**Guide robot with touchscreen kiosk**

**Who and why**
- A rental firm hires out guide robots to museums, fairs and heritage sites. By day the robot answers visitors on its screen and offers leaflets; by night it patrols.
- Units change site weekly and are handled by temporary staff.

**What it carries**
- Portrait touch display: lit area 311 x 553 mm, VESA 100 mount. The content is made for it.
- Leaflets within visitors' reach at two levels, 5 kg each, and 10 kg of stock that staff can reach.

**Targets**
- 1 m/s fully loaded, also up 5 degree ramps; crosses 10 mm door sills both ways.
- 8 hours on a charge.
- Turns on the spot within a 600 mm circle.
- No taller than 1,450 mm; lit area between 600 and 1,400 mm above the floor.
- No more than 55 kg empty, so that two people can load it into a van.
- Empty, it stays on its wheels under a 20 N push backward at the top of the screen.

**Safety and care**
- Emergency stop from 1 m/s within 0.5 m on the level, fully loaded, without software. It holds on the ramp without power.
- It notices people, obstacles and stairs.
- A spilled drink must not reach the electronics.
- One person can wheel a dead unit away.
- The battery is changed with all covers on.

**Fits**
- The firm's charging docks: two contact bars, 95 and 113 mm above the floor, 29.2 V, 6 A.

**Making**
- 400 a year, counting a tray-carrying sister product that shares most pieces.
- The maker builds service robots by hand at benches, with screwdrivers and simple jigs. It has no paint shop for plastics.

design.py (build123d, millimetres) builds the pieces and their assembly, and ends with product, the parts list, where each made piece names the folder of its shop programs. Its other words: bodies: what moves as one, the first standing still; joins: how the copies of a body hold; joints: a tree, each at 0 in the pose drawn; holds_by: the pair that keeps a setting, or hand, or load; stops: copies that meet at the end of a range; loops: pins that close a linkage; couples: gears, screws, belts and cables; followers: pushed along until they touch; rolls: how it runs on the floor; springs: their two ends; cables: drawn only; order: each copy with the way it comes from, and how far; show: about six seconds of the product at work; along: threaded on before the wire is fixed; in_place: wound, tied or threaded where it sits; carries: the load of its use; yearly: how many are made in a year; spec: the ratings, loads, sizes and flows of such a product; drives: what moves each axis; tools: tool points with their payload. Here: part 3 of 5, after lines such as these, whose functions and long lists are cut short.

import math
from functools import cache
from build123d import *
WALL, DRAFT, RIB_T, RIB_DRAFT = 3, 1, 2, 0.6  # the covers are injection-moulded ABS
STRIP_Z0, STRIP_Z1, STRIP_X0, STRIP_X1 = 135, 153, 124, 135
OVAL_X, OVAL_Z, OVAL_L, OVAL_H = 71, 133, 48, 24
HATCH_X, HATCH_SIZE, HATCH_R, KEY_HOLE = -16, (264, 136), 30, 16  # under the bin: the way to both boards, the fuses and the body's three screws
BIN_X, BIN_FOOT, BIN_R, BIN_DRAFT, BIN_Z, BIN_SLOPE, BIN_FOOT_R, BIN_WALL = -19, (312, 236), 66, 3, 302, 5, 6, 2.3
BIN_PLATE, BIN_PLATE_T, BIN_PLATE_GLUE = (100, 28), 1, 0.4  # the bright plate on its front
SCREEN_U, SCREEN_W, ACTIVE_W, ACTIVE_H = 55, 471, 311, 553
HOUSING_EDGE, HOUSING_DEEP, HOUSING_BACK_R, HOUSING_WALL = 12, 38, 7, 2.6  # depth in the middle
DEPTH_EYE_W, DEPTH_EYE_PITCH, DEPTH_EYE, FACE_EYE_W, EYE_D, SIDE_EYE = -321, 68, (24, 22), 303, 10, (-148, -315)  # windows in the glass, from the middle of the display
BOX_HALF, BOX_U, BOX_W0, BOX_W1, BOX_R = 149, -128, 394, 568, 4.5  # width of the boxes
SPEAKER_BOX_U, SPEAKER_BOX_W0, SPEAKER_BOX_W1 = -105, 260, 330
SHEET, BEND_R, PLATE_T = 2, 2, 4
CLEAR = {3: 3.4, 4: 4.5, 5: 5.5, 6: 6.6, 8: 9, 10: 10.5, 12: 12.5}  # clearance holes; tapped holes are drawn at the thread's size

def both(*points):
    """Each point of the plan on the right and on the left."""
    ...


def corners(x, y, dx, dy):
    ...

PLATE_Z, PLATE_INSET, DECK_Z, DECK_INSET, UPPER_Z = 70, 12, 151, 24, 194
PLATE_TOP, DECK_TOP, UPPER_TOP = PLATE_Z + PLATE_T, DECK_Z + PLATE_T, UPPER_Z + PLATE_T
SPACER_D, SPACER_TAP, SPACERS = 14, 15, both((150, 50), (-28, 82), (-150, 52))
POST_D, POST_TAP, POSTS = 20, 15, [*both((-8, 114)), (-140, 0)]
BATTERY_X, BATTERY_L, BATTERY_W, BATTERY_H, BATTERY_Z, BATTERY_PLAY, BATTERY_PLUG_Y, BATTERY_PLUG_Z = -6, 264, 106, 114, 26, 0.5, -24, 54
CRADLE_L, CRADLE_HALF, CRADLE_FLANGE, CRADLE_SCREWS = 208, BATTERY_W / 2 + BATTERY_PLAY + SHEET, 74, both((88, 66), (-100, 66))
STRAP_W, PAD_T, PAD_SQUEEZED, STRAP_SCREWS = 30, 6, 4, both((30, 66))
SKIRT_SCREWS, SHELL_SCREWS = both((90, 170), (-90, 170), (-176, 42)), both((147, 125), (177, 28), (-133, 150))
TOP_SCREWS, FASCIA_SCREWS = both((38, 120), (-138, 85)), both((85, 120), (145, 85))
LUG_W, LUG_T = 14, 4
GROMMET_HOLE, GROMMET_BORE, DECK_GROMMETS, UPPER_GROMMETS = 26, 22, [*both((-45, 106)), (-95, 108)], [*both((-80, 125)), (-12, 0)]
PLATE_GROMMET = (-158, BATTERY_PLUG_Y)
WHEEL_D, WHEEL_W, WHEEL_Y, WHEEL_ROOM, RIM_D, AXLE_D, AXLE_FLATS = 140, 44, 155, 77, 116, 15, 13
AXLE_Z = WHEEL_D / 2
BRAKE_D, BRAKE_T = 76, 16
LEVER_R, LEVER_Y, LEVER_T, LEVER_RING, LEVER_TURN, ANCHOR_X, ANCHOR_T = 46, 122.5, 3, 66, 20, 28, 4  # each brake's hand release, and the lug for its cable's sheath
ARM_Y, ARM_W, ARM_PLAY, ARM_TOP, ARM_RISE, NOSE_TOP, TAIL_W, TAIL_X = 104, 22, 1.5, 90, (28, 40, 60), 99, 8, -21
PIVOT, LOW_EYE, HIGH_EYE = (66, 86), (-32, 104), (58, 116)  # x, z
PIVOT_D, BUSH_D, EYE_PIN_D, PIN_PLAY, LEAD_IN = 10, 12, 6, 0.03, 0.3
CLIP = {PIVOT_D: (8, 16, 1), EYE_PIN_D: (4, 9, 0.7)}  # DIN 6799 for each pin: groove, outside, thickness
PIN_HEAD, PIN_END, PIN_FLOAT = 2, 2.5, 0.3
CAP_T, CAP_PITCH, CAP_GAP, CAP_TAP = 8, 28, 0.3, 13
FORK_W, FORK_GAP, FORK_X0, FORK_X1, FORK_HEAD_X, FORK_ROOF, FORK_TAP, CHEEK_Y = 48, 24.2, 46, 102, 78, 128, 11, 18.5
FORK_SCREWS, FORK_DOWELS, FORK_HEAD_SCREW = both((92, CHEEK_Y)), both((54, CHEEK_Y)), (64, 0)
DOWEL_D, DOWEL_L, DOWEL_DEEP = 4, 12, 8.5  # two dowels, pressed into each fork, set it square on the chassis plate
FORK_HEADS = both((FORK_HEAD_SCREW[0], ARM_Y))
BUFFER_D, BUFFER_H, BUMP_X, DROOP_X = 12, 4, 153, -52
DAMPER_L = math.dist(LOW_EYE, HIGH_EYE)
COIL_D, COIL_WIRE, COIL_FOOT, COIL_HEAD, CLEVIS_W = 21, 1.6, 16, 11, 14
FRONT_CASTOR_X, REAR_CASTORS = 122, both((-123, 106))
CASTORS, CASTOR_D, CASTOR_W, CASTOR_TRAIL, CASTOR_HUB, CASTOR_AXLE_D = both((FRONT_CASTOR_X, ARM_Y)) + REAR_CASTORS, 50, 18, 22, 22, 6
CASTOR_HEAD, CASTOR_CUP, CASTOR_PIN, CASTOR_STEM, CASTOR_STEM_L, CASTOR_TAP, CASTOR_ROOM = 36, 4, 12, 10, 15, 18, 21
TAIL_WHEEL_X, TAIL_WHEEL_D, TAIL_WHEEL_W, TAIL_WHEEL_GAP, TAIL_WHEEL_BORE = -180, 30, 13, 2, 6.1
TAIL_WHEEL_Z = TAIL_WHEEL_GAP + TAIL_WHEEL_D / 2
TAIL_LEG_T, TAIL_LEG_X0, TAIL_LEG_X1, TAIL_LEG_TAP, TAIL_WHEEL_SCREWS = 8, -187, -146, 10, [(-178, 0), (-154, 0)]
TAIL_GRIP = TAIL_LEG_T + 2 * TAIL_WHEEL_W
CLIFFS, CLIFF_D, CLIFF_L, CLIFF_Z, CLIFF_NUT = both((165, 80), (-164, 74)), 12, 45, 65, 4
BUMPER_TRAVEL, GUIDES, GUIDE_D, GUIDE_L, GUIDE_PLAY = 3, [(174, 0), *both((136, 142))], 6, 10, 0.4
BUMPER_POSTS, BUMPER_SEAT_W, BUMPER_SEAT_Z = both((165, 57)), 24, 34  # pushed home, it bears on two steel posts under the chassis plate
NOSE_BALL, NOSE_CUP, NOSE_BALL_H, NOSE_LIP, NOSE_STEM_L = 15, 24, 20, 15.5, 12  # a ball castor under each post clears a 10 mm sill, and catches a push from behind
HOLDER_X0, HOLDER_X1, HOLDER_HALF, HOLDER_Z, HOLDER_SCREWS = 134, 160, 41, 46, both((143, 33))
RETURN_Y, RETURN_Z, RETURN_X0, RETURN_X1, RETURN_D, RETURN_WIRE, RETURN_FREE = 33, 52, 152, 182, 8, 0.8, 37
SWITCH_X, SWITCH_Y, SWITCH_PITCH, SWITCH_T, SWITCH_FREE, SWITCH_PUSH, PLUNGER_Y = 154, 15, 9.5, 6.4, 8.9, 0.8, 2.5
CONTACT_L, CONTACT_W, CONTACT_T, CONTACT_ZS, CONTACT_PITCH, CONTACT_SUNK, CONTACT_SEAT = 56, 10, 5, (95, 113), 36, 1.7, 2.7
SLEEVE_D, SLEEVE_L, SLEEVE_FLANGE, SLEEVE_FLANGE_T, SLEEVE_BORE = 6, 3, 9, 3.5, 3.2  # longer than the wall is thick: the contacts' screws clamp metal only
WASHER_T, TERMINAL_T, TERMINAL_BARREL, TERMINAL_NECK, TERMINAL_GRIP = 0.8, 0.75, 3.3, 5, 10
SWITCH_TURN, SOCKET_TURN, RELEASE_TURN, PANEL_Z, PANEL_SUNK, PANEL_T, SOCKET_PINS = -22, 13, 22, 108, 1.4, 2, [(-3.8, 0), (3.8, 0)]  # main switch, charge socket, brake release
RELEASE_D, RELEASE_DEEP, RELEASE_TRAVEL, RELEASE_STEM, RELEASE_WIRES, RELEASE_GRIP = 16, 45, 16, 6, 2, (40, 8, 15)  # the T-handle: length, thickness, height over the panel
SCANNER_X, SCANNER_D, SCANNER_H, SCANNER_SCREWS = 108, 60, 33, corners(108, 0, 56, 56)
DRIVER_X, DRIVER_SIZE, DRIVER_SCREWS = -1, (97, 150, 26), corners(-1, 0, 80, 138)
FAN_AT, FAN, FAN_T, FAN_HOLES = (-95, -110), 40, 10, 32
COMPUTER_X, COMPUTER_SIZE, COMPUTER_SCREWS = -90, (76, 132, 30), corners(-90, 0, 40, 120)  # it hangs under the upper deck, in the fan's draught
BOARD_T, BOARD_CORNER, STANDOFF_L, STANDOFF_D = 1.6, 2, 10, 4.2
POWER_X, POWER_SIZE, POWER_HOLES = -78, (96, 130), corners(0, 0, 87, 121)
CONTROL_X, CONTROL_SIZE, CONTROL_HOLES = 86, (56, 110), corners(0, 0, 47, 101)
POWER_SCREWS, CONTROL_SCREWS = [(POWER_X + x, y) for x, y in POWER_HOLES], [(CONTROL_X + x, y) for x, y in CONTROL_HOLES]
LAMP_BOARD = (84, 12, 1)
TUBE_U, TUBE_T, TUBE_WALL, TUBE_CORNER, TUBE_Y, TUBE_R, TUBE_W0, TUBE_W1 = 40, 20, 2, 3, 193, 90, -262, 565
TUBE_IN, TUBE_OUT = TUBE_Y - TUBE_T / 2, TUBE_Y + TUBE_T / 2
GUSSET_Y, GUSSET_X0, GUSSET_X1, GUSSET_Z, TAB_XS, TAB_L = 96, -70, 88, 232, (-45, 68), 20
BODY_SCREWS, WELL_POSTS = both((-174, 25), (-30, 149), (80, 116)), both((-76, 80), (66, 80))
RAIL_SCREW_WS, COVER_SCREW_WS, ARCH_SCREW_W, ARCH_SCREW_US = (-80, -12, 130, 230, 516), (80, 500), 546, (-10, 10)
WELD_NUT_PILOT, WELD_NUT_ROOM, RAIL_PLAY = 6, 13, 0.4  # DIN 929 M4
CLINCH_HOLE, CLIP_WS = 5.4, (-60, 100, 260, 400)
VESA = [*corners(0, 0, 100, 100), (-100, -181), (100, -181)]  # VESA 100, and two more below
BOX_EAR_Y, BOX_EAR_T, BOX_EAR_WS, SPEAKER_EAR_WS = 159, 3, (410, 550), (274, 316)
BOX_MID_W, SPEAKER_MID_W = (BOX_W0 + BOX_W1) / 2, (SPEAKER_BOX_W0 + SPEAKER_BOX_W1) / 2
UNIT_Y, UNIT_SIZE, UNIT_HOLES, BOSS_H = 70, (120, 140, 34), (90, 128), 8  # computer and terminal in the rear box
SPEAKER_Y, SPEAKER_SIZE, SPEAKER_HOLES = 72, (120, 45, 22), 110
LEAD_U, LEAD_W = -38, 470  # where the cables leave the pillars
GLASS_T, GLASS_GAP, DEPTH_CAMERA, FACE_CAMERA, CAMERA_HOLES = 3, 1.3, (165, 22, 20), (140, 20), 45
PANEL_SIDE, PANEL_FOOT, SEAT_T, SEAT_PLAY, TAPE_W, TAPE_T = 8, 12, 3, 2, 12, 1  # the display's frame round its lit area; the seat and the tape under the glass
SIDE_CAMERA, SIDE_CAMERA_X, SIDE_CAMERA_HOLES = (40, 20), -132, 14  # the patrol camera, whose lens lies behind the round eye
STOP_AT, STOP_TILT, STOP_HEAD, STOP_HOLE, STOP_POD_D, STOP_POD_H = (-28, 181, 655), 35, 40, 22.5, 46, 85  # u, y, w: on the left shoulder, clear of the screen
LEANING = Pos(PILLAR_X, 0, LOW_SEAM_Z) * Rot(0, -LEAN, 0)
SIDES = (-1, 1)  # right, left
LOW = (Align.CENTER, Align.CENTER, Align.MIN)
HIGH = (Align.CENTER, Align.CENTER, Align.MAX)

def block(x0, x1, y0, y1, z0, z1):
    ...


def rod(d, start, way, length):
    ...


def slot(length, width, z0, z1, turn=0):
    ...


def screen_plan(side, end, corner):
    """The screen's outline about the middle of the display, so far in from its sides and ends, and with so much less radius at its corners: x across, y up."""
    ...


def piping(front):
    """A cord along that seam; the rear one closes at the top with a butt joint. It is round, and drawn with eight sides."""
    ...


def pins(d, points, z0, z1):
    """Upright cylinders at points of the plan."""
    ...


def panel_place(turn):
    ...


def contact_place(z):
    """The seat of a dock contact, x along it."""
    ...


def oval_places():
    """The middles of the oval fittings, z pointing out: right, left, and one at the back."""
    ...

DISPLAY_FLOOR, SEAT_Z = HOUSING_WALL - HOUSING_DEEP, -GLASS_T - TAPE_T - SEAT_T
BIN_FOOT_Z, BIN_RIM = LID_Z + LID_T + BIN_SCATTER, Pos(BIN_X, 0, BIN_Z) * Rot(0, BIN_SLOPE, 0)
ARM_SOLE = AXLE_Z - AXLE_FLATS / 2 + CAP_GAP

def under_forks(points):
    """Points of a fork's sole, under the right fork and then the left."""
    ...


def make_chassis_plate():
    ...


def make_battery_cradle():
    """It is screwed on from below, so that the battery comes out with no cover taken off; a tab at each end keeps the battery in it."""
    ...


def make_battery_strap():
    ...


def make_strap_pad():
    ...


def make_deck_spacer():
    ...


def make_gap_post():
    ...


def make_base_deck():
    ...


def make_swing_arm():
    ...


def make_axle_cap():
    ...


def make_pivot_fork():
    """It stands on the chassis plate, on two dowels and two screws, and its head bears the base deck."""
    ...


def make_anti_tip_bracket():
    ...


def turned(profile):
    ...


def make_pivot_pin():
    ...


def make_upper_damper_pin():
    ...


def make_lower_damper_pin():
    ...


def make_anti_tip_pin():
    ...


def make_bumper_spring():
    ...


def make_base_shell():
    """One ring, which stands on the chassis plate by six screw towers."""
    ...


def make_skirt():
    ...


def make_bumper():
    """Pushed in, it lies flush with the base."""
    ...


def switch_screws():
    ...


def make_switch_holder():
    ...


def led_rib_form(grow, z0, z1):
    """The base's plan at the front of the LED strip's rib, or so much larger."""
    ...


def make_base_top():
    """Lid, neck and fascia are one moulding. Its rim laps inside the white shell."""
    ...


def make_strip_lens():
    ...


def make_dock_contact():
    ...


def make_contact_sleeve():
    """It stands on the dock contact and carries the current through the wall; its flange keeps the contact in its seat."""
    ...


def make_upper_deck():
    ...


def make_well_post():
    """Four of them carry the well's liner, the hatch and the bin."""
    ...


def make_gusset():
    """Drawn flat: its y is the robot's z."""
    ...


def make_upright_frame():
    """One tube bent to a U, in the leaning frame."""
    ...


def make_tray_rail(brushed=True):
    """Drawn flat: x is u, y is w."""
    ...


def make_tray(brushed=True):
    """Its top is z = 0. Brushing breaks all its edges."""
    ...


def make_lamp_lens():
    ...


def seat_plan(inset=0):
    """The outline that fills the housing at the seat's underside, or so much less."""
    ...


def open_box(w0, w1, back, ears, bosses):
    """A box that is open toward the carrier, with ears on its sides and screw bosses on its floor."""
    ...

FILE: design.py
def unit_screws():
    return [p for s in SIDES for p in corners(s * UNIT_Y, BOX_MID_W, *UNIT_HOLES)]


def speaker_screws():
    return [(s * SPEAKER_Y + k * SPEAKER_HOLES / 2, SPEAKER_MID_W) for s in SIDES for k in SIDES]


def rear_box_cuts(reach=5):
    """For each slide of its mould, the way out and what it forms: the cables' ways from the pillars; vents above and below, and the way to the speakers."""
    sides = [Plane((s * (BOX_HALF - WALL - 1), LEAD_W + 4, -LEAD_U), x_dir=(0, 1, 0), z_dir=(s, 0, 0)).location for s in SIDES]
    ends = [Plane((0, w - s * (WALL + 1), 70), x_dir=(0, 0, 1), z_dir=(0, s, 0)).location for s, w in zip(SIDES, (BOX_W0, BOX_W1))]
    cuts = [(place, [place * slot(34, 14, 0, WALL + reach)]) for place in sides] + [(place, [place * Pos(0, 12 * k) * slot(40, 4, 0, WALL + reach) for k in range(-9, 10)]) for place in ends]
    cuts[2][1].append(rod(14, (0, BOX_W0 + WALL, 10), (0, -1, 0), WALL + reach - 1))
    return cuts

def make_rear_box():
    with BuildPart() as box:
        add(open_box(BOX_W0, BOX_W1, BOX_U, BOX_EAR_WS, unit_screws()))
        add([cut for _, cuts in rear_box_cuts() for cut in cuts], mode=Mode.SUBTRACT)
    return box.part


def speaker_way(reach=5):
    return rod(14, (0, SPEAKER_BOX_W1 - WALL, 10), (0, 1, 0), WALL + reach)


def make_speaker_box():
    with BuildPart() as box:
        add(open_box(SPEAKER_BOX_W0, SPEAKER_BOX_W1, SPEAKER_BOX_U, SPEAKER_EAR_WS, speaker_screws()))
        with BuildSketch(Plane.XY.offset(-SPEAKER_BOX_U)):  # grilles
            with Locations(*[(s * SPEAKER_Y, SPEAKER_MID_W) for s in SIDES]):
                with GridLocations(7, 0, 12, 1):
                    SlotOverall(36, 3, rotation=90)
        extrude(amount=-WALL, mode=Mode.SUBTRACT)
        add(speaker_way(), mode=Mode.SUBTRACT)
    return box.part


# ---------------------------------------------------------------- circuit boards, bare
def bare_board(size, thickness, holes):
    with BuildPart() as board:
        with BuildSketch():
            RectangleRounded(*size, BOARD_CORNER)
            if holes:
                with Locations(*holes):
                    Circle(1.6, mode=Mode.SUBTRACT)
        extrude(amount=thickness)
    return board.part


def make_power_board():
    return bare_board(POWER_SIZE, BOARD_T, POWER_HOLES)


def make_control_board():
    return bare_board(CONTROL_SIZE, BOARD_T, CONTROL_HOLES)


def make_lamp_board():
    return bare_board(LAMP_BOARD[:2], LAMP_BOARD[2], [])


HUB_SEAT = WHEEL_W / 2 - 12  # the bearings lie from here outward


def make_hub_stator():
    """The hub motor's axis is z, and +z points outboard: hollow axle with flats, wound stack, encoder, and the lead's elbow."""
    shoulder = ARM_Y + ARM_W / 2 - WHEEL_Y
    end = shoulder - ARM_W - 1
    with BuildPart() as stator:
        add(turned([(0, end), (AXLE_D / 2, end), (AXLE_D / 2, shoulder), (8.5, shoulder), (8.5, -HUB_SEAT), (11, -HUB_SEAT), (11, -2), (30, -2), (30, -13), (47, -13), (47, -10),
                    (50, -10), (50, 10), (47, 10), (47, 13), (30, 13), (30, 2), (11, 2), (11, HUB_SEAT), (8.5, HUB_SEAT), (8.5, HUB_SEAT + 10), (0, HUB_SEAT + 10)]))
        for s in SIDES:
            add(block(-10, 10, s * AXLE_FLATS / 2, s * 10, end, shoulder), mode=Mode.SUBTRACT)
        with PolarLocations(43, 24):  # slots between the teeth
            Box(16, 2, 28, mode=Mode.SUBTRACT)
        add(block(-5, 5, -5, 12, end - 10, end))
        add(block(14, 27, -8, 8, -5, -2))
    return stator.part


def make_hub_rotor():
    """Drum with its magnets, and both side covers."""
    h, r = WHEEL_W / 2, RIM_D / 2
    with BuildPart() as rotor:
        add(turned([(0, h), (24, h), (27, h - 2), (r - 7, h - 2), (r - 5, h - 1), (r, h - 1), (r, 1 - h), (r - 5, 1 - h), (r - 7, 2 - h), (27, 2 - h), (24, -h), (8.8, -h), (8.8, 1.5 - h),
                    (15, 1.5 - h), (15, 2 - h), (17.5, 2 - h), (17.5, -HUB_SEAT), (22, -HUB_SEAT), (22, 5 - h), (54, 5 - h), (54, -10), (50.6, -10), (50.6, 10), (54, 10), (54, h - 5),
                    (22, h - 5), (22, HUB_SEAT), (17.5, HUB_SEAT), (17.5, h - 2), (15, h - 2), (15, h - 1.5), (0, h - 1.5)]))
        with Locations((0, 0, h - 1)):
            with PolarLocations(r - 2.5, 6):
                Cylinder(2, 1, align=LOW)
    return rotor.part


def make_hub_brake():
    """Coil, springs and armature, keyed on the axle. Without current the lining presses on the drum's inner cover. It has a lug on each side, and so suits either wheel."""
    cover, z, r = -WHEEL_W / 2, LEVER_Y - WHEEL_Y, BRAKE_D / 2
    with BuildPart() as brake:
        add(turned([(8.5, cover - BRAKE_T), (r - 1, cover - BRAKE_T), (r, cover - BRAKE_T + 1), (r, cover - 3), (r - 2, cover - 3), (r - 2, cover + 1.7), (28, cover + 1.7), (28, cover - 1),
                    (8.5, cover - 1)]))
        add([block(s * ANCHOR_X, s * (ANCHOR_X + ANCHOR_T), 15, LEVER_R + 4, z - 4, z + 4) for s in SIDES])
        add(rod(2, (-r, LEVER_R, z), (1, 0, 0), BRAKE_D), mode=Mode.SUBTRACT)
        with BuildSketch(Plane.XY.offset(z)):  # the lever's groove
            Circle(r + 0.2)
            Circle(LEVER_RING / 2 - 0.1, mode=Mode.SUBTRACT)
        extrude(amount=LEVER_T / 2 + 0.1, both=True, mode=Mode.SUBTRACT)
    return brake.part


def make_brake_lever():
    """A cam ring in the brake: turned either way, it lifts the armature against the springs and opens a microswitch."""
    with BuildPart() as lever:
        with BuildSketch(Plane.XY.offset(LEVER_Y - WHEEL_Y)):
            Circle(BRAKE_D / 2)
            with Locations((0, LEVER_R / 2)):
                SlotCenterToCenter(LEVER_R, 8, rotation=90)
            Circle(LEVER_RING / 2, mode=Mode.SUBTRACT)
        extrude(amount=LEVER_T / 2, both=True)
        with Locations((0, LEVER_R, LEVER_Y - WHEEL_Y)):  # the barrel for the cable's nipple
            Cylinder(3, 2 * LEVER_T)
    return lever.part


def make_hub_bearing():
    """6003."""
    return turned([(8.55, 0.05), (11.4, 0.05), (11.4, 0.6), (14.6, 0.6), (14.6, 0), (17.5, 0), (17.5, 10), (14.6, 10), (14.6, 9.4), (11.4, 9.4), (11.4, 9.95), (8.55, 9.95)])


def make_tyre():
    with BuildPart() as tyre:
        Cylinder(WHEEL_D / 2, WHEEL_W)
        fillet(tyre.edges().filter_by(GeomType.CIRCLE), 7)
        Cylinder(RIM_D / 2, WHEEL_W, mode=Mode.SUBTRACT)
        for z in (-6, 6):  # grooves of the tread
            add(turned([(WHEEL_D / 2 - 1.5, z - 1), (WHEEL_D, z - 1), (WHEEL_D, z + 1), (WHEEL_D / 2 - 1.5, z + 1)]), mode=Mode.SUBTRACT)
    return tyre.part


def make_damper_body():
    """The damper's axis is z, from the lower eye at 0; its pins lie along y."""
    with BuildPart() as body:
        add(turned([(2.55, 34), (7, 34), (7, DAMPER_L - COIL_HEAD), (COIL_D / 2, DAMPER_L - COIL_HEAD), (COIL_D / 2, DAMPER_L - 8), (5, DAMPER_L - 8), (5, DAMPER_L), (0, DAMPER_L),
                    (0, DAMPER_L - 12), (2.55, DAMPER_L - 12)]))
        with Locations(Pos(0, 0, DAMPER_L) * Rot(90, 0, 0)):
            Cylinder(6, FORK_GAP - 0.4)
            Cylinder(EYE_PIN_D / 2 + 0.02, FORK_GAP, mode=Mode.SUBTRACT)
    return body.part


def make_damper_rod():
    with BuildPart() as piston:
        with BuildSketch(Plane.XZ):
            Circle(6.5)
            Rectangle(13, COIL_FOOT - 3, align=(Align.CENTER, Align.MIN))
            Circle(EYE_PIN_D / 2 + 0.02, mode=Mode.SUBTRACT)
        extrude(amount=CLEVIS_W / 2, both=True)
        add(block(-10, 10, -TAIL_W / 2 - 0.15, TAIL_W / 2 + 0.15, -10, 11), mode=Mode.SUBTRACT)
        add(turned([(0, COIL_FOOT - 3), (COIL_D / 2, COIL_FOOT - 3), (COIL_D / 2, COIL_FOOT), (7, COIL_FOOT), (7, COIL_FOOT + 4), (2.5, COIL_FOOT + 4), (2.5, 62), (0, 62)]))
    return piston.part


def make_damper_spring():
    length = DAMPER_L - COIL_HEAD - COIL_FOOT
    return turned([(COIL_D / 2 - COIL_WIRE, 0), (COIL_D / 2, 0), (COIL_D / 2, length), (COIL_D / 2 - COIL_WIRE, length)])


def make_bush():
    """Flanged plain bush 10 x 12 x 7."""
    r, outer = PIVOT_D / 2, BUSH_D / 2
    return turned([(r, -6), (outer - 0.5, -6), (outer, -5.2), (outer, 0), (9, 0), (9, 1), (r + 0.3, 1), (r, 0.7)])


def clip(groove, outside, thick):
    with BuildPart() as ring:
        with BuildSketch():
            Circle(outside / 2)
            Circle(groove / 2, mode=Mode.SUBTRACT)
            Polygon((0, -0.41 * groove), (0.3 * groove, -0.41 * groove), (outside / 2, -0.55 * groove), (outside / 2, 0.55 * groove), (0.3 * groove, 0.41 * groove), (0, 0.41 * groove), align=None, mode=Mode.SUBTRACT)
        extrude(amount=thick)
    return ring.part


def make_pivot_clip():
    return clip(*CLIP[PIVOT_D])


def make_damper_clip():
    return clip(*CLIP[EYE_PIN_D])


def make_fork_dowel():
    """ISO 2338, standing on z = 0."""
    with BuildPart() as dowel:
        Cylinder(DOWEL_D / 2, DOWEL_L, align=LOW)
        chamfer(dowel.edges().filter_by(GeomType.CIRCLE), DOWEL_D / 10)
    return dowel.part


def make_buffer():
    return turned([(0, -BUFFER_H), (BUFFER_D / 2 - 1, -BUFFER_H), (BUFFER_D / 2, 0), (0, 0)])


CASTOR_AXLE = Pos(CASTOR_TRAIL, 0, CASTOR_D / 2 - PLATE_Z) * Rot(90, 0, 0)


def make_castor_head():
    """It seats at z = 0."""
    with BuildPart() as head:
        Cylinder(CASTOR_HEAD / 2, CASTOR_CUP, align=HIGH)
        fillet(head.edges().sort_by(Axis.Z)[-1], CASTOR_CUP / 2)
        Cylinder(CASTOR_PIN / 2, CASTOR_CUP + SHEET + 2.4, align=HIGH)
        with Locations((0, 0, -CASTOR_CUP - SHEET - 0.4)):
            Cylinder(CASTOR_PIN / 2 + 2.5, 2, align=HIGH)  # the king pin's riveted end
        Cylinder(CASTOR_STEM / 2, CASTOR_STEM_L, align=LOW)
        chamfer(head.edges().sort_by(Axis.Z)[-1], 1)
    return head.part


def make_castor_fork():
    top, wide = -CASTOR_CUP - 0.2, CASTOR_HUB + 2 * SHEET
    with BuildPart() as fork:
        with BuildSketch(Plane.XY.offset(top)):
            Circle(CASTOR_HEAD / 2)
            Rectangle(CASTOR_HEAD * 0.7, wide)
        extrude(amount=-SHEET)
        for s in SIDES:  # the legs trail back to the axle
            with BuildSketch(Plane.XZ.offset(s * (CASTOR_HUB + SHEET) / 2)):
                with Locations((0, top - SHEET / 2)):
                    Rectangle(CASTOR_HEAD * 0.7, SHEET)
                with Locations((CASTOR_TRAIL, CASTOR_D / 2 - PLATE_Z)):
                    Circle(CASTOR_AXLE_D * 1.3)
                make_hull()
            extrude(amount=SHEET / 2, both=True)
        with Locations(CASTOR_AXLE):
            Cylinder(CASTOR_AXLE_D * 0.85, wide + CASTOR_AXLE_D * 0.8)  # the axle's heads
            Cylinder(CASTOR_AXLE_D * 0.85, CASTOR_HUB, mode=Mode.SUBTRACT)
            Cylinder(CASTOR_AXLE_D / 2, CASTOR_HUB)
        Cylinder(CASTOR_PIN / 2 + 0.1, 2 * (SHEET - top), mode=Mode.SUBTRACT)
    return fork.part


def rubber_wheel(d, width, hub, axle, bore):
    """A tread on a nylon web and hub; its axis is z."""
    with BuildPart() as wheel:
        Cylinder(d / 2, width)
        fillet(wheel.edges().filter_by(GeomType.CIRCLE), width / 5)
        Cylinder(d * 0.37, width, mode=Mode.SUBTRACT)
        Cylinder(d * 0.37, width / 2)
        Cylinder(axle * 1.15, hub)
        Cylinder(bore / 2, hub, mode=Mode.SUBTRACT)
    return wheel.part


def make_castor_wheel():
    tread = rubber_wheel(CASTOR_D, CASTOR_W, CASTOR_HUB - 0.4, CASTOR_AXLE_D, CASTOR_AXLE_D + 0.2)
    with BuildPart() as wheel:
        with Locations(CASTOR_AXLE):
            add(tread)
    return wheel.part


def make_anti_tip_wheel():
    return rubber_wheel(TAIL_WHEEL_D, TAIL_WHEEL_W - 2, TAIL_WHEEL_W - 0.2, EYE_PIN_D, TAIL_WHEEL_BORE)


def make_ball_castor_cup():
    """It seats at z = 0."""
    middle = NOSE_BALL / 2 - NOSE_BALL_H
    mouth = math.sqrt(NOSE_BALL ** 2 / 4 - (middle + NOSE_LIP) ** 2)
    with BuildPart() as cup:
        Cylinder(NOSE_CUP / 2, -middle, align=HIGH)
        fillet(cup.edges().sort_by(Axis.Z)[-1], 2)
        with Locations((0, 0, middle)):
            Cone(mouth + 1, NOSE_CUP / 2, NOSE_LIP + middle, align=HIGH)  # the cover that keeps the ball in
            Sphere(NOSE_BALL / 2 + 0.1, mode=Mode.SUBTRACT)
        Cylinder(4, NOSE_STEM_L, align=LOW)
        chamfer(cup.edges().sort_by(Axis.Z)[-1], 0.8)
    return cup.part


def make_ball_castor_ball():
    with BuildPart() as ball:
        with Locations((0, 0, NOSE_BALL / 2 - NOSE_BALL_H)):
            Sphere(NOSE_BALL / 2)
    return ball.part


def make_battery():
    plug = BATTERY_PLUG_Z - BATTERY_Z
    with BuildPart() as pack:
        Box(BATTERY_L, BATTERY_W, BATTERY_H, align=LOW)
        fillet(pack.edges(), 4)
        add(block(-BATTERY_L / 2 - 6, -BATTERY_L / 2, BATTERY_PLUG_Y - 16, BATTERY_PLUG_Y + 16, plug - 6, plug + 6))  # power, charge and CAN socket, under the chassis plate, where a hand plugs it from below
    return pack.part


def flanged_case(size, holes, d):
    """A finned case on a base plate that stands out at both ends of y."""
    x, y, z = size
    with BuildPart() as case:
        with BuildSketch():
            RectangleRounded(x, y, 3)
            with GridLocations(*holes, 2, 2):
                Circle(d / 2, mode=Mode.SUBTRACT)
        extrude(amount=2)
        with BuildSketch():
            RectangleRounded(x, holes[1] - 12, 3)
        extrude(amount=z)
        with Locations((0, 0, z)):
            with GridLocations(8, 0, int(x // 8) - 1, 1):
                Box(4, y, 3, align=HIGH, mode=Mode.SUBTRACT)
    return case.part


def spread(points):
    return tuple(max(p[k] for p in points) - min(p[k] for p in points) for k in (0, 1))


def make_servo_driver():
    with BuildPart() as driver:
        add(flanged_case(DRIVER_SIZE, spread(DRIVER_SCREWS), CLEAR[4]))
        with Locations(*both((0, 66))):  # plug-in terminals
            with Locations((0, 0, 15)):
                Box(66, 8, 12)
    return driver.part


def make_motion_computer():
    return flanged_case(COMPUTER_SIZE, spread(COMPUTER_SCREWS), CLEAR[4])


def make_interface_computer():
    return flanged_case(UNIT_SIZE, UNIT_HOLES, 4)


def make_radio_terminal():
    with BuildPart() as terminal:
        add(flanged_case(UNIT_SIZE, UNIT_HOLES, 4))
        with Locations((0, 0, UNIT_SIZE[2] - 3)):  # four stub antennas
            with GridLocations(80, 84, 2, 2):
                Cylinder(5, 45, align=LOW)
    return terminal.part


def make_speaker():
    """It sounds toward -z."""
    x, y, z = SPEAKER_SIZE
    with BuildPart() as speaker:
        with BuildSketch():
            RectangleRounded(x, y, 4)
            with GridLocations(SPEAKER_HOLES, 0, 2, 1):
                Circle(2, mode=Mode.SUBTRACT)
        extrude(amount=2)
        with BuildSketch():
            RectangleRounded(SPEAKER_HOLES - 12, y, 4)
        extrude(amount=z)
        with GridLocations(44, 0, 2, 1):
            Cone(18, 7, 5, align=LOW, mode=Mode.SUBTRACT)
    return speaker.part


def make_laser_scanner():
    r = SCANNER_D / 2
    with BuildPart() as scanner:
        with BuildSketch():
            RectangleRounded(SCANNER_D + 6, SCANNER_D + 6, 5)
            with GridLocations(*spread(SCANNER_SCREWS), 2, 2):
                Circle(CLEAR[3] / 2, mode=Mode.SUBTRACT)
        extrude(amount=2)
        add(turned([(0, 0), (r, 0), (r, 13), (r - 3, 14), (r - 4.5, SCANNER_H - 4), (r - 3.5, SCANNER_H - 4), (r - 3.5, SCANNER_H - 1), (r - 5, SCANNER_H), (0, SCANNER_H)]))
    return scanner.part


def make_fan():
    with BuildPart() as fan:
        with BuildSketch():
            RectangleRounded(FAN, FAN, 3)
            Circle(FAN / 2 - 1.5, mode=Mode.SUBTRACT)
            Circle(10)
            with GridLocations(FAN_HOLES, FAN_HOLES, 2, 2):
                Circle(CLEAR[3] / 2, mode=Mode.SUBTRACT)
        extrude(amount=FAN_T)
        with BuildSketch():
            with PolarLocations(14, 4, 45):
                Rectangle(10, 2)
        extrude(amount=2)
        with Locations(*[Rot(0, 0, 360 * k / 7) * Pos(13.5, 0, 6) * Rot(35, 0, 0) for k in range(7)]):
            Box(8, 8, 0.8)
    return fan.part


def make_sonar():
    """The oval fitting: two transducers behind a flange."""
    with BuildPart() as sonar:
        with BuildSketch(Plane.XY.offset(-1.2)):
            SlotOverall(OVAL_L, OVAL_H)
        extrude(amount=1.8)
        with BuildSketch():
            SlotOverall(OVAL_L - 6, OVAL_H - 6)
        extrude(amount=-8)
        with Locations((-11, 0, 0.6), (11, 0, 0.6)):
            Cylinder(7.5, 1, align=HIGH, mode=Mode.SUBTRACT)
    return sonar.part


def make_cliff_sensor():
    """It looks along -z."""
    with BuildPart() as sensor:
        Cylinder(CLIFF_D / 2, CLIFF_L, align=LOW)
        chamfer(sensor.edges().filter_by(GeomType.CIRCLE), 0.6)
        Cylinder(CLIFF_D / 2 - 1.5, 0.5, align=LOW, mode=Mode.SUBTRACT)
    return sensor.part


def make_led_strip():
    with BuildPart() as strip:
        add((led_rib_form(2, STRIP_Z0 + 4, STRIP_Z1 - 4) - led_rib_form(0, STRIP_Z0, STRIP_Z1)) & block(STRIP_X0 + 3, 300, -300, 300, 0, 200))
    return strip.part


def make_front_piping():
    return piping(True)


def make_rear_piping():
    return piping(False)


def camera_windows():
    with BuildSketch() as windows:
        with Locations(*[(k * DEPTH_EYE_PITCH, DEPTH_EYE_W) for k in (-1, 0, 1)]):
            RectangleRounded(*DEPTH_EYE, 4)
        with Locations((0, FACE_EYE_W), SIDE_EYE):
            Circle(EYE_D / 2)
    return windows.sketch


def make_touch_glass():
    """The black border of the display's cover glass."""
    with BuildPart() as glass:
        with BuildSketch():
            add(screen_plan(*[HOUSING_WALL + GLASS_GAP] * 3))
            Rectangle(ACTIVE_W, ACTIVE_H, mode=Mode.SUBTRACT)
            add(camera_windows(), mode=Mode.SUBTRACT)
            with Locations(*[(x, FACE_EYE_W) for x in (-60, -30, 30, 60)]):  # microphone ports
                Circle(1.5, mode=Mode.SUBTRACT)
        extrude(amount=-GLASS_T)
    return glass.part


def make_camera_windows():
    """Where that glass is left clear."""
    with BuildPart() as panes:
        extrude(camera_windows(), amount=-GLASS_T)
    return panes.part


def make_glass_tape():
    with BuildPart() as tape:
        with BuildSketch():
            add(seat_plan(1))
            add(seat_plan(1 + TAPE_W), mode=Mode.SUBTRACT)
        extrude(amount=TAPE_T)
    return tape.part


def make_display():
    x, y = ACTIVE_W / 2, ACTIVE_H / 2
    with BuildPart() as display:
        Box(ACTIVE_W, ACTIVE_H, GLASS_T, align=HIGH)
        add(block(-x - PANEL_SIDE, x + PANEL_SIDE, -y - PANEL_FOOT, y + PANEL_SIDE, -GLASS_T, -17))
        add(block(-120, 120, -210, 120, -17, -24))  # driver board under its cover
        add(pins(14, VESA, DISPLAY_FLOOR, -24))
        add(pins(4, VESA, DISPLAY_FLOOR, DISPLAY_FLOOR + 8), mode=Mode.SUBTRACT)
    return display.part


def camera(size, back, front, lenses, holes=CAMERA_HOLES):
    with BuildPart() as body:
        with BuildSketch(Plane.XY.offset(back)):
            RectangleRounded(*size, 6)
        extrude(amount=front - back)
        add(pins(EYE_D - 1.5, lenses, front, front + 0.5))
        add(pins(3, [(s * holes / 2, 0) for s in SIDES], back, back + 6), mode=Mode.SUBTRACT)
    return body.part


def make_depth_camera():
    """Its face is z = 0."""
    return camera(DEPTH_CAMERA[:2], -DEPTH_CAMERA[2], 0, [(k * DEPTH_EYE_PITCH, 0) for k in (-1, 0, 1)])


def make_face_camera():
    return camera(FACE_CAMERA, DISPLAY_FLOOR, -GLASS_T - 1, [(0, 0)])


def make_patrol_camera():
    """Its head stands out from its foot."""
    with BuildPart() as body:
        add(camera(SIDE_CAMERA, DISPLAY_FLOOR, -GLASS_T - 1, [(SIDE_EYE[0] - SIDE_CAMERA_X, 0)], SIDE_CAMERA_HOLES))
        add(block(-SIDE_CAMERA[0], -SIDE_CAMERA_HOLES / 2 - 4, -SIDE_CAMERA[1], SIDE_CAMERA[1], DISPLAY_FLOOR, DISPLAY_FLOOR + 8), mode=Mode.SUBTRACT)
    return body.part


def make_stop_button():
    """For a panel hole of 22 mm."""
    with BuildPart() as body:
        Cylinder(29.5 / 2, 11, align=LOW)
        fillet(body.edges().group_by(Axis.Z)[-1], 1.2)
        Cylinder(11, 13, align=HIGH)
        with Locations((0, 0, 11)):  # the head's stem slides here
            Cylinder(9.15, 6, align=HIGH, mode=Mode.SUBTRACT)
    return body.part


def make_stop_head():
    with BuildPart() as head:
        with Locations((0, 0, 39)):
            Cylinder(STOP_HEAD / 2, 19, align=HIGH)
        fillet(head.edges().group_by(Axis.Z)[-1], 9.5)
        fillet(head.edges().group_by(Axis.Z)[0], 1.5)
        add(pins(18, [(0, 0)], 10.2, 30))
    return head.part


def make_stop_nut():
    with BuildPart() as nut:
        with BuildSketch(Plane.XY.offset(-2)):
            Circle(14.5)
            with PolarLocations(14.5, 12):
                Circle(1.45, mode=Mode.SUBTRACT)
            Circle(11, mode=Mode.SUBTRACT)
        extrude(amount=-6)
    return nut.part


def make_stop_contacts():
    """A coupling on the button's end, and two blocks with screw terminals."""
    with BuildPart() as contacts:
        with BuildSketch(Plane.XY.offset(-13)):
            RectangleRounded(29.5, 29.5, 2)
        extrude(amount=-6)
        with Locations((-5, 0, -19), (5, 0, -19)):
            Box(9.7, 38, 28, align=HIGH)
        with Locations(*[(x, y, -39) for x, y in corners(0, 0, 10, 38)]):
            Box(4.5, 12, 4.5, mode=Mode.SUBTRACT)
        add(pins(6.5, corners(0, 0, 10, 28), -47, -44), mode=Mode.SUBTRACT)
        add(pins(5.5, corners(0, 0, 10, 28), -46, -44))
    return contacts.part


def make_main_switch():
    with BuildPart() as switch:
        add(turned([(0, -32), (10.5, -32), (10.5, -12), (11, -12), (11, 0), (14, 0), (14, 2), (9, 3), (0, 3)]))
        add(block(-8, 8, -2.5, 2.5, 3, 8))
    return switch.part


def make_release_barrel():
    """For a panel hole of 16 mm. Both cables leave its far end."""
    r, bore = RELEASE_D / 2, RELEASE_STEM / 2 + 0.1
    with BuildPart() as barrel:
        add(turned([(0, -RELEASE_DEEP), (r - 1, -RELEASE_DEEP), (r - 1, -15), (r, -15), (r, 0), (r + 2, 0), (r + 2, 2), (r + 1, 3), (bore, 3), (bore, 4 - RELEASE_DEEP), (0, 4 - RELEASE_DEEP)]))
        add(pins(2, [(s * RELEASE_WIRES, 0) for s in SIDES], -RELEASE_DEEP, 4 - RELEASE_DEEP), mode=Mode.SUBTRACT)
    return barrel.part


def make_release_handle():
    """Pulled, it lifts both brakes; a quarter turn then locks it in its barrel."""
    length, thickness, height = RELEASE_GRIP
    with BuildPart() as handle:
        with Locations(Pos(0, 0, height) * Rot(0, 90, 0)):
            Cylinder(thickness / 2, length)
        fillet(handle.edges().filter_by(GeomType.CIRCLE), 2)
        add(pins(RELEASE_STEM, [(0, 0)], 4 - RELEASE_DEEP, height))
    return handle.part


def make_charge_socket():
    """GX16; the panel's back lies on its flange."""
    with BuildPart() as shell:
        add(turned([(6.6, -7.5), (8, -7.5), (8, -2.5), (9.5, -2.5), (9.5, 0), (8, 0), (8, 11.1), (7.6, 11.5), (6.6, 11.5)]))
        add(block(-1.1, 1.1, 6, 7.2, 0, 12.5), mode=Mode.SUBTRACT)  # slot for the plug's key
    return shell.part


def make_socket_insert():
    with BuildPart() as insert:
        add(pins(13.2, [(0, 0)], -7.5, 1))
        add(pins(2.06, SOCKET_PINS, -7.5, 1), mode=Mode.SUBTRACT)
    return insert.part


def make_socket_pins():
    with BuildPart() as contacts:
        add(pins(2, SOCKET_PINS, -12, 9.5))
        chamfer(contacts.faces().group_by(Axis.Z)[-1].edges(), 0.4)
        add(pins(1.28, SOCKET_PINS, -12, -8), mode=Mode.SUBTRACT)  # solder cups
    return contacts.part


def hexagon_nut(d, flats, height):
    with BuildPart() as nut:
        with BuildSketch():
            RegularPolygon(flats / 2, 6, major_radius=False)
            Circle(d / 2, mode=Mode.SUBTRACT)
        extrude(amount=-height)
    return nut.part


def make_switch_nut():
    return hexagon_nut(22, 25, 3)


def make_release_nut():
    with BuildPart() as nut:
        with BuildSketch(Plane.XY.offset(-PANEL_T)):
            RegularPolygon(9, 6, major_radius=False)
            Circle(RELEASE_D / 2 + 0.04, mode=Mode.SUBTRACT)
        extrude(amount=-3)
    return nut.part


def make_cliff_nut():
    return hexagon_nut(CLIFF_D, 17, CLIFF_NUT)


def make_castor_nut():
    """ISO 4032 M10, standing on z = 0."""
    with BuildPart() as nut:
        with Locations((0, 0, 8.4)):
            add(hexagon_nut(CASTOR_STEM, 16, 8.4))
    return nut.part


def make_socket_nut():
    with BuildPart() as nut:
        with Locations((0, 0, PANEL_T + 2)):
            add(hexagon_nut(16.08, 18, 2))
    return nut.part


def make_guide_nut():
    """ISO 4032 M5, standing on z = 0: it locks the guide screw in the tapped plate."""
    with BuildPart() as nut:
        with Locations((0, 0, 4.7)):
            add(hexagon_nut(5, 8, 4.7))
    return nut.part


def make_weld_nut():
    """DIN 929 M4, standing on z = 0."""
    with BuildPart() as nut:
        with Locations((0, 0, 3.5)):
            add(hexagon_nut(4, 9, 3.5))
        add(turned([(2, -0.6), (WELD_NUT_PILOT / 2 - 0.05, -0.6), (WELD_NUT_PILOT / 2 - 0.05, 0), (2, 0)]))
    return nut.part


def make_clinch_nut():
    return turned([(2, -0.9), (CLINCH_HOLE / 2, -0.9), (CLINCH_HOLE / 2, 0), (3.95, 0), (3.95, 2), (2, 2)])


def make_cable_clip():
    """Its foot sticks on z = 0; the cables run along y."""
    with BuildPart() as holder:
        with BuildSketch(Plane.XZ):
            with Locations((0, 9)):
                RectangleRounded(11.4, 18, 3)
                RectangleRounded(9, 15.6, 1.8, mode=Mode.SUBTRACT)
            with Locations((-5, 6)):
                Rectangle(4, 1, mode=Mode.SUBTRACT)
            with Locations((-4, 0.6)):
                Rectangle(13, 1.2)
        extrude(amount=6, both=True)
    return holder.part


def make_microswitch():
    """It lies on z = 0 with its plunger toward +y."""
    with BuildPart() as case:
        add(block(-9.9, 9.9, -2.9, 7.3, 0, SWITCH_T))
        chamfer(case.edges().filter_by(Axis.Z), 0.4)
        add(pins(2.35, [(s * SWITCH_PITCH / 2, 0) for s in SIDES], 0, SWITCH_T), mode=Mode.SUBTRACT)
        add(rod(2.1, (-PLUNGER_Y, 5.1, SWITCH_T / 2), (0, 1, 0), 3), mode=Mode.SUBTRACT)
    return case.part


def make_switch_plunger():
    with BuildPart() as plunger:
        add(rod(2, (-PLUNGER_Y, 6.1, SWITCH_T / 2), (0, 1, 0), SWITCH_FREE - 6.1))
        fillet(plunger.edges().group_by(Axis.Y)[-1], 0.4)
    return plunger.part


def make_switch_terminals():
    with BuildPart() as tabs:
        with BuildSketch(Plane.YZ):
            with Locations((-6.1, SWITCH_T / 2)):
                Rectangle(6.4, 3.2)
            with Locations((-7.1, SWITCH_T / 2)):
                Circle(0.8, mode=Mode.SUBTRACT)
        tab = extrude(amount=0.25, both=True, mode=Mode.PRIVATE)
        with Locations((-8, 0), (0.8, 0), (8, 0)):
            add(tab)
    return tabs.part


def make_spring_washer():
    """DIN 127 B for M3, pressed flat."""
    with BuildPart() as washer:
        Cylinder(3.1, WASHER_T, align=LOW)
        Cylinder(1.8, WASHER_T, align=LOW, mode=Mode.SUBTRACT)
        with Locations(Pos(3.1, 0, WASHER_T / 2) * Rot(30, 0, 0)):  # the slanting split
            Box(3.1, 0.25, 4 * WASHER_T, mode=Mode.SUBTRACT)
    return washer.part


def make_ring_terminal():
    """For M3; it lies on z = 0, and its lead leaves toward +x."""
    with BuildPart() as terminal:
        with BuildSketch():
            Circle(2.85)
            Rectangle(TERMINAL_NECK - 0.2, 2.8, align=(Align.MIN, Align.CENTER))
            Circle(1.6, mode=Mode.SUBTRACT)
        extrude(amount=TERMINAL_T)
        with BuildSketch(Plane.YZ.offset(TERMINAL_NECK - 0.8)):
            with Locations((0, TERMINAL_BARREL / 2)):
                Circle(TERMINAL_BARREL / 2)
                Circle(TERMINAL_BARREL / 2 - TERMINAL_T, mode=Mode.SUBTRACT)
        extrude(amount=4.8)
    return terminal.part


def make_terminal_sleeve():
    with BuildPart() as sleeve:
        with BuildSketch(Plane.YZ.offset(TERMINAL_NECK)):
            with Locations((0, TERMINAL_BARREL / 2)):
                Circle(TERMINAL_BARREL / 2 + 0.5)
                Circle(TERMINAL_BARREL / 2 + 0.03, mode=Mode.SUBTRACT)
        extrude(amount=TERMINAL_GRIP)
    return sleeve.part


def make_grommet():
    r, hole = GROMMET_BORE / 2, GROMMET_HOLE / 2
    return turned([(r, -1.5), (hole + 2, -1.5), (hole + 2, 0), (hole, 0), (hole, PLATE_T), (hole + 2, PLATE_T), (hole + 2, PLATE_T + 1.5), (r, PLATE_T + 1.5)])


def make_blanking_plug():
    r = KEY_HOLE / 2
    return turned([(0, 1.5), (r + 2, 1.5), (r + 2, 0), (r + 0.2, 0), (r + 0.2, -5), (r - 0.8, -6.5), (r - 2, -6.5), (r - 2, 0), (0, 0)])


def make_standoff():
    return turned([(1.5, 0), (STANDOFF_D / 2, 0), (STANDOFF_D / 2, STANDOFF_L), (1.5, STANDOFF_L)])


# ---------------------------------------------------------------- screws: the head bears at z = 0
def screw(d, length, head, socket, point=None):
    tip = point or (0.38 * d, 0.12 * d)
    with BuildPart() as part:
        add(turned([(0, -length), (tip[0], -length), (d / 2, tip[1] - length), (d / 2, 0), *head, (0, head[-1][1])]))
        with BuildSketch(Plane.XY.offset(head[-1][1])):
            if point:
                Rectangle(socket, 0.7)
                Rectangle(0.7, socket)
            else:
                RegularPolygon(socket / 2, 6, major_radius=False)
        extrude(amount=-0.55 * head[-1][1], mode=Mode.SUBTRACT)
    return part.part


@cache
def make_button_screw(d, length):
    """ISO 7380."""
    across_head, high, key = {3: (5.7, 1.65, 2), 4: (7.6, 2.2, 2.5), 5: (9.5, 2.75, 3), 6: (10.5, 3.3, 4), 8: (14, 4.4, 5)}[d]
    r = across_head / 2
    return screw(d, length, [(r, 0), (r, 0.15 * high), (0.9 * r, 0.4 * high), (0.7 * r, 0.75 * high), (0.48 * r, high)], key)


@cache
def make_cap_screw(d, length):
    """ISO 4762."""
    across_head, key = {4: (7, 3), 5: (8.5, 4), 6: (10, 5)}[d]
    return screw(d, length, [(across_head / 2, 0), (across_head / 2, 0.9 * d), (across_head / 2 - 0.1 * d, d)], key)


@cache
def make_tapping_screw(d, length):
    r, high = 0.95 * d, 0.83 * d
    return screw(d, length, [(r, 0), (r, 0.58 * high), (0.67 * r, high)], d, (0.1 * d, 0.8 * d))


def make_guide_screw():
    """Shoulder screw 6 x 10, M5."""
    with BuildPart() as bolt:
        add(turned([(0, -GUIDE_L - 9.5), (2, -GUIDE_L - 9.5), (2.5, -GUIDE_L - 9), (2.5, -GUIDE_L), (GUIDE_D / 2, -GUIDE_L), (GUIDE_D / 2, 0), (5, 0), (5, 4.5), (0, 4.5)]))
        with BuildSketch(Plane.XY.offset(4.5)):
            RegularPolygon(1.5, 6, major_radius=False)
        extrude(amount=-2.5, mode=Mode.SUBTRACT)
    return bolt.part


# ---------------------------------------------------------------- places
def down(points, z):
    """Places with z up: a screw there is driven downward."""
    return [Pos(x, y, z) for x, y in points]


def up(points, z):
    return [Pos(x, y, z) * Rot(180, 0, 0) for x, y in points]


def outward(points, y):
    """Places at points (u, w) of the right pillar, then the left: a screw there is driven from the inside out."""
    return [LEANING * Pos(u, s * y, w) * Rot(s * 90, 0, 0) for s in SIDES for u, w in points]


def pin_place(side, at, grip):
    return Pos(at[0], side * (ARM_Y + grip / 2), at[1]) * Rot(side * 90, 0, 0)


def clip_place(side, at, grip):
    return pin_place(side, at, grip) * Pos(0, 0, grip + PIN_FLOAT + 0.05) * Rot(0, 0, 180)


HUBS = [Plane((0, s * WHEEL_Y, AXLE_Z), x_dir=(-s, 0, 0), z_dir=(0, s, 0)).location for s in SIDES]
DAMPER_WAY = (Vector(HIGH_EYE[0], 0, HIGH_EYE[1]) - (LOW_EYE[0], 0, LOW_EYE[1])).normalized()
DAMPERS = [Pos(LOW_EYE[0], s * ARM_Y, LOW_EYE[1]) * Rot(0, math.degrees(math.acos(DAMPER_WAY.Z)), 0) for s in SIDES]
CASTOR_PLACES = [Pos(x, y, PLATE_Z) * Rot(0, 0, 180) for x, y in CASTORS]
SWITCHES = [Pos(SWITCH_X, s * SWITCH_Y, HOLDER_Z - SWITCH_T) * Rot(0, 0, 90) for s in SIDES]

BOARD_TOP = UPPER_Z + STANDOFF_L + BOARD_T
UNIT_Z, SPEAKER_Z = -BOX_U - WALL - BOSS_H, -SPEAKER_BOX_U - WALL - BOSS_H
TURNED, BEHIND_PANEL = Rot(0, 180, 0), Pos(0, 0, -PANEL_T)
SWITCH_PLACE, SOCKET_PLACE, RELEASE_PLACE = panel_place(SWITCH_TURN), panel_place(SOCKET_TURN) * BEHIND_PANEL, panel_place(RELEASE_TURN)
TAIL_AXLE = Pos(TAIL_WHEEL_X, TAIL_GRIP / 2, TAIL_WHEEL_Z) * Rot(90, 0, 0)  # z runs from the pin's head to the right
TAIL_WHEELS = [Pos(TAIL_WHEEL_X, s * (TAIL_LEG_T + TAIL_WHEEL_W) / 2, TAIL_WHEEL_Z) * Rot(90, 0, 0) for s in SIDES]
CONTACTS = [contact_place(z) for z in CONTACT_ZS]
SLEEVES = [place * Pos(s * CONTACT_PITCH / 2, 0, -SLEEVE_L) * Rot(0, 0, -90) for place in CONTACTS for s in SIDES]
SLEEVE_TOPS = [place * Pos(0, 0, -SLEEVE_FLANGE_T) * TURNED * Rot(0, 0, 90) for place in SLEEVES]  # z points into the base, x to the left
TERMINALS = SLEEVE_TOPS[::2]  # under the right screw of each contact
WASHERS = [place * Pos(0, 0, 0 if k % 2 else TERMINAL_T) for k, place in enumerate(SLEEVE_TOPS)]
BIN_FRONT = Pos(BIN_X + BIN_FOOT[0] / 2, 0, BIN_FOOT_Z) * Rot(0, BIN_DRAFT, 0) * Plane((BIN_PLATE_GLUE, 0, BIN_FOOT_R + BIN_PLATE[1] / 2), x_dir=(0, 1, 0), z_dir=(1, 0, 0)).location
NOSE_BALLS = down(BUMPER_POSTS, PLATE_Z - (UPPER_Z - DECK_TOP))

if __name__ == "__main__":
    arm, cap, fork, bush, buffer = make_swing_arm(), make_axle_cap(), make_pivot_fork(), make_bush(), make_buffer()
    pivot_pin, upper_pin, lower_pin, pivot_clip, damper_clip = make_pivot_pin(), make_upper_damper_pin(), make_lower_damper_pin(), make_pivot_clip(), make_damper_clip()
    stator, rotor, bearing, tyre = make_hub_stator(), make_hub_rotor(), make_hub_bearing(), make_tyre()
    damper, piston, coil = make_damper_body(), make_damper_rod(), make_damper_spring()
    castor_head, castor_fork, castor_wheel, castor_nut = make_castor_head(), make_castor_fork(), make_castor_wheel(), make_castor_nut()
    brake, tail_wheel, terminals, cliff, cliff_nut, plug = make_hub_brake(), make_anti_tip_wheel(), make_switch_terminals(), make_cliff_sensor(), make_cliff_nut(), make_blanking_plug()
    spacer, post, grommet, standoff, gusset = make_deck_spacer(), make_gap_post(), make_grommet(), make_standoff(), make_gusset()
    spring, switch, plunger, guide = make_bumper_spring(), make_microswitch(), make_switch_plunger(), make_guide_screw()
    sonar, contact, lamp_board, lamp_lens = make_sonar(), make_dock_contact(), make_lamp_board(), make_lamp_lens()
    rail, tray, speaker, ball_cup, ball = make_tray_rail(), make_tray(), make_speaker(), make_ball_castor_cup(), make_ball_castor_ball()
    guide_nut, weld_nut, clinch_nut, cable_clip = make_guide_nut(), make_weld_nut(), make_clinch_nut(), make_cable_clip()
    dowel, lever, well_post = make_fork_dowel(), make_brake_lever(), make_well_post()
    sleeve, washer, ring_terminal, terminal_sleeve = make_contact_sleeve(), make_spring_washer(), make_ring_terminal(), make_terminal_sleeve()
    assembly = Compound(children=[
        Pos() * make_chassis_plate(),  # Chassis plate-1
        *[place * castor_head for place in CASTOR_PLACES],  # Castor head
        *[place * castor_fork for place in CASTOR_PLACES],  # Castor fork
        *[place * castor_wheel for place in CASTOR_PLACES],  # Castor wheel
        *[place * castor_nut for place in down(REAR_CASTORS, PLATE_TOP)],  # Castor nut
        Rot(90, 0, 0) * make_anti_tip_bracket(),  # Anti-tip bracket-1
        *[place * tail_wheel for place in TAIL_WHEELS],  # Anti-tip wheel
        TAIL_AXLE * make_anti_tip_pin(),  # Anti-tip pin-1
        TAIL_AXLE * Pos(0, 0, TAIL_GRIP + PIN_FLOAT + 0.05) * Rot(0, 0, 180) * damper_clip,  # Anti-tip clip-1
        *[place * buffer for place in up(both((BUMP_X, ARM_Y), (DROOP_X, ARM_Y)), PLATE_TOP)],  # Rubber buffer
        *[Pos(0, s * ARM_Y, 0) * fork for s in SIDES],  # Pivot fork
        *[place * dowel for place in down(under_forks(FORK_DOWELS), PLATE_Z)],  # Fork dowel
        *[place * make_cap_screw(5, 12) for place in up(under_forks(FORK_SCREWS), PLATE_Z)],  # Fork screw
        *[Pos(0, s * ARM_Y, 0) * arm for s in SIDES],  # Swing arm
        *[Pos(PIVOT[0], s * ARM_Y + k * ARM_W / 2, PIVOT[1]) * Rot(-k * 90, 0, 0) * bush for s in SIDES for k in SIDES],  # Pivot bush
        *[pin_place(s, PIVOT, FORK_W) * pivot_pin for s in SIDES],  # Pivot pin
        *[clip_place(s, PIVOT, FORK_W) * pivot_clip for s in SIDES],  # Pivot clip
        *[pin_place(s, HIGH_EYE, FORK_W) * upper_pin for s in SIDES],  # Upper damper pin
        *[pin_place(s, LOW_EYE, CLEVIS_W) * lower_pin for s in SIDES],  # Lower damper pin
        *[clip_place(s, at, grip) * damper_clip for at, grip in ((HIGH_EYE, FORK_W), (LOW_EYE, CLEVIS_W)) for s in SIDES],  # Damper clip
        *[place * damper for place in DAMPERS],  # Damper body
        *[place * piston for place in DAMPERS],  # Damper rod
        *[place * Pos(0, 0, COIL_FOOT) * coil for place in DAMPERS],  # Damper spring
        *[place * stator for place in HUBS],  # Hub motor stator
        *[place * rotor for place in HUBS],  # Hub motor rotor
        *[place * brake for place in HUBS],  # Hub motor brake
        *[place * lever for place in HUBS],  # Brake lever
        *[place * Rot(a, 0, 0) * Pos(0, 0, HUB_SEAT) * bearing for place in HUBS for a in (0, 180)],  # Hub bearing
        *[place * tyre for place in HUBS],  # Tyre
        *[Pos(0, s * ARM_Y, ARM_SOLE - CAP_GAP) * cap for s in SIDES],  # Axle cap
        *[place * make_cap_screw(6, 16) for place in up([(k * CAP_PITCH / 2, s * ARM_Y) for s in SIDES for k in SIDES], ARM_SOLE - CAP_GAP - CAP_T)],  # Axle screw
        Pos() * make_battery_cradle(),  # Battery cradle-1
        Pos(BATTERY_X, 0, BATTERY_Z) * make_battery(),  # Battery-1
        Pos(STRAP_SCREWS[0][0], 0, BATTERY_Z + BATTERY_H + PAD_SQUEEZED - PAD_T) * make_strap_pad(),  # Strap pad-1
        Pos() * make_battery_strap(),  # Battery strap-1
        *[place * make_button_screw(4, 6) for place in up(CRADLE_SCREWS, PLATE_Z - SHEET) + down(STRAP_SCREWS, PLATE_TOP + SHEET)],  # Cradle screw
        *[place * make_button_screw(4, 12) for place in down(TAIL_WHEEL_SCREWS, PLATE_TOP)],  # Bracket screw
        *[place * spacer for place in down(SPACERS, PLATE_TOP)],  # Deck spacer
        *[place * make_button_screw(6, 16) for place in up(SPACERS, PLATE_Z) + down(SPACERS + FORK_HEADS, DECK_TOP)],  # Spacer screw
        Pos() * make_switch_holder(),  # Switch holder-1
        *[place * switch for place in SWITCHES],  # Bumper switch
        *[place * Pos(0, -SWITCH_PUSH, 0) * plunger for place in SWITCHES],  # Switch plunger
        *[place * terminals for place in SWITCHES],  # Switch terminals
        *[place * make_tapping_screw(2.2, 13) for place in up(switch_screws(), HOLDER_Z - SWITCH_T)],  # Switch screw
        *[Pos(RETURN_X0, s * RETURN_Y, RETURN_Z) * Rot(0, 90, 0) * spring for s in SIDES],  # Bumper spring
        Pos() * make_bumper(),  # Bumper-1
        *[place * guide for place in up(GUIDES, PLATE_Z - GUIDE_L)],  # Guide screw
        *[place * guide_nut for place in down(GUIDES, PLATE_TOP)],  # Guide nut
        *[place * make_button_screw(4, 8) for place in up(HOLDER_SCREWS, PLATE_Z - LUG_T)],  # Holder screw
        *[place * cliff for place in down(CLIFFS, CLIFF_Z)],  # Cliff sensor
        *[place * cliff_nut for place in down(CLIFFS, PLATE_Z) + down(CLIFFS, PLATE_TOP + CLIFF_NUT)],  # Cliff sensor nut
        Pos() * make_skirt(),  # Skirt-1
        Pos() * make_base_shell(),  # Base shell-1
        *[place * make_tapping_screw(4.2, 13) for place in down(SKIRT_SCREWS, PLATE_TOP)],  # Skirt screw
        *[place * make_button_screw(4, 8) for place in down(SHELL_SCREWS, PLATE_TOP + WALL) + up(BODY_SCREWS, UPPER_Z - WALL)],  # Lug screw
        *[place * sonar for place in oval_places()],  # Ultrasonic sensor
        *[place * contact for place in CONTACTS],  # Dock contact
        *[place * sleeve for place in SLEEVES],  # Contact sleeve
        *[place * ring_terminal for place in TERMINALS],  # Ring terminal
        *[place * terminal_sleeve for place in TERMINALS],  # Terminal sleeve
        *[place * washer for place in WASHERS],  # Contact washer
        *[place * Pos(0, 0, WASHER_T) * make_button_screw(3, 12) for place in WASHERS],  # Contact screw
        SWITCH_PLACE * make_main_switch(),  # Main switch-1
        SOCKET_PLACE * make_charge_socket(),  # Charge socket-1
        SOCKET_PLACE * make_socket_insert(),  # Socket insert-1
        SOCKET_PLACE * make_socket_pins(),  # Socket pins-1
        SOCKET_PLACE * make_socket_nut(),  # Socket nut-1
        SWITCH_PLACE * BEHIND_PANEL * make_switch_nut(),  # Switch nut-1
        RELEASE_PLACE * make_release_barrel(),  # Brake release barrel-1
        RELEASE_PLACE * make_release_handle(),  # Brake release handle-1
        RELEASE_PLACE * make_release_nut(),  # Brake release nut-1
        Pos() * make_base_deck(),  # Base deck-1
        *[place * post for place in down(POSTS, DECK_TOP) + up(BUMPER_POSTS, PLATE_Z)],  # Gap post
        *[place * make_button_screw(8, 16) for place in up(POSTS, DECK_Z) + down(POSTS, UPPER_TOP) + down(BUMPER_POSTS, PLATE_TOP)],  # Post screw
        *[place * ball_cup for place in NOSE_BALLS],  # Ball castor cup
        *[place * ball for place in NOSE_BALLS],  # Ball castor ball
        *[place * grommet for place in down(DECK_GROMMETS, DECK_Z) + down(UPPER_GROMMETS, UPPER_Z) + down([PLATE_GROMMET], PLATE_Z)],  # Grommet
        *[place * standoff for place in down(POWER_SCREWS + CONTROL_SCREWS, UPPER_Z)],  # Standoff
        Pos(POWER_X, 0, BOARD_TOP - BOARD_T) * make_power_board(),  # Power board-1
        Pos(CONTROL_X, 0, BOARD_TOP - BOARD_T) * make_control_board(),  # Control board-1
        Pos(SCANNER_X, 0, DECK_TOP) * make_laser_scanner(),  # Laser scanner-1
        *[place * make_button_screw(3, 6) for place in down(SCANNER_SCREWS, DECK_TOP + 2) + down(POWER_SCREWS + CONTROL_SCREWS, BOARD_TOP)],  # Board screw
        Pos(DRIVER_X, 0, DECK_TOP) * make_servo_driver(),  # Servo driver-1
        Pos(*FAN_AT, DECK_TOP) * make_fan(),  # Fan-1
        *[place * make_button_screw(3, 14) for place in down(corners(*FAN_AT, FAN_HOLES, FAN_HOLES), DECK_TOP + FAN_T)],  # Fan screw
        Pos() * make_base_top(),  # Base top-1
        Pos() * make_led_strip(),  # LED strip-1
        Pos() * make_strip_lens(),  # Strip lens-1
        *[place * make_button_screw(4, 6) for place in down(DRIVER_SCREWS + TOP_SCREWS + FASCIA_SCREWS, DECK_TOP + 2) + up(COMPUTER_SCREWS, UPPER_Z - 2)],  # Deck screw
        Pos() * make_upper_deck(),  # Upper deck-1
        *[Pos(0, s * GUSSET_Y, 0) * Rot(90, 0, 0) * gusset for s in SIDES],  # Gusset
        LEANING * make_upright_frame(),  # Upright frame-1
        *[place * weld_nut for place in outward([(0, w) for w in RAIL_SCREW_WS], TUBE_IN)],  # Weld nut
        *[LEANING * Plane((-TUBE_U / 2, s * (TUBE_Y + 5.5), w), x_dir=(0, s, 0), z_dir=(-1, 0, 0)).location * cable_clip for s in SIDES for w in CLIP_WS],  # Cable clip
        Pos(COMPUTER_X, 0, UPPER_Z) * TURNED * make_motion_computer(),  # Motion computer-1
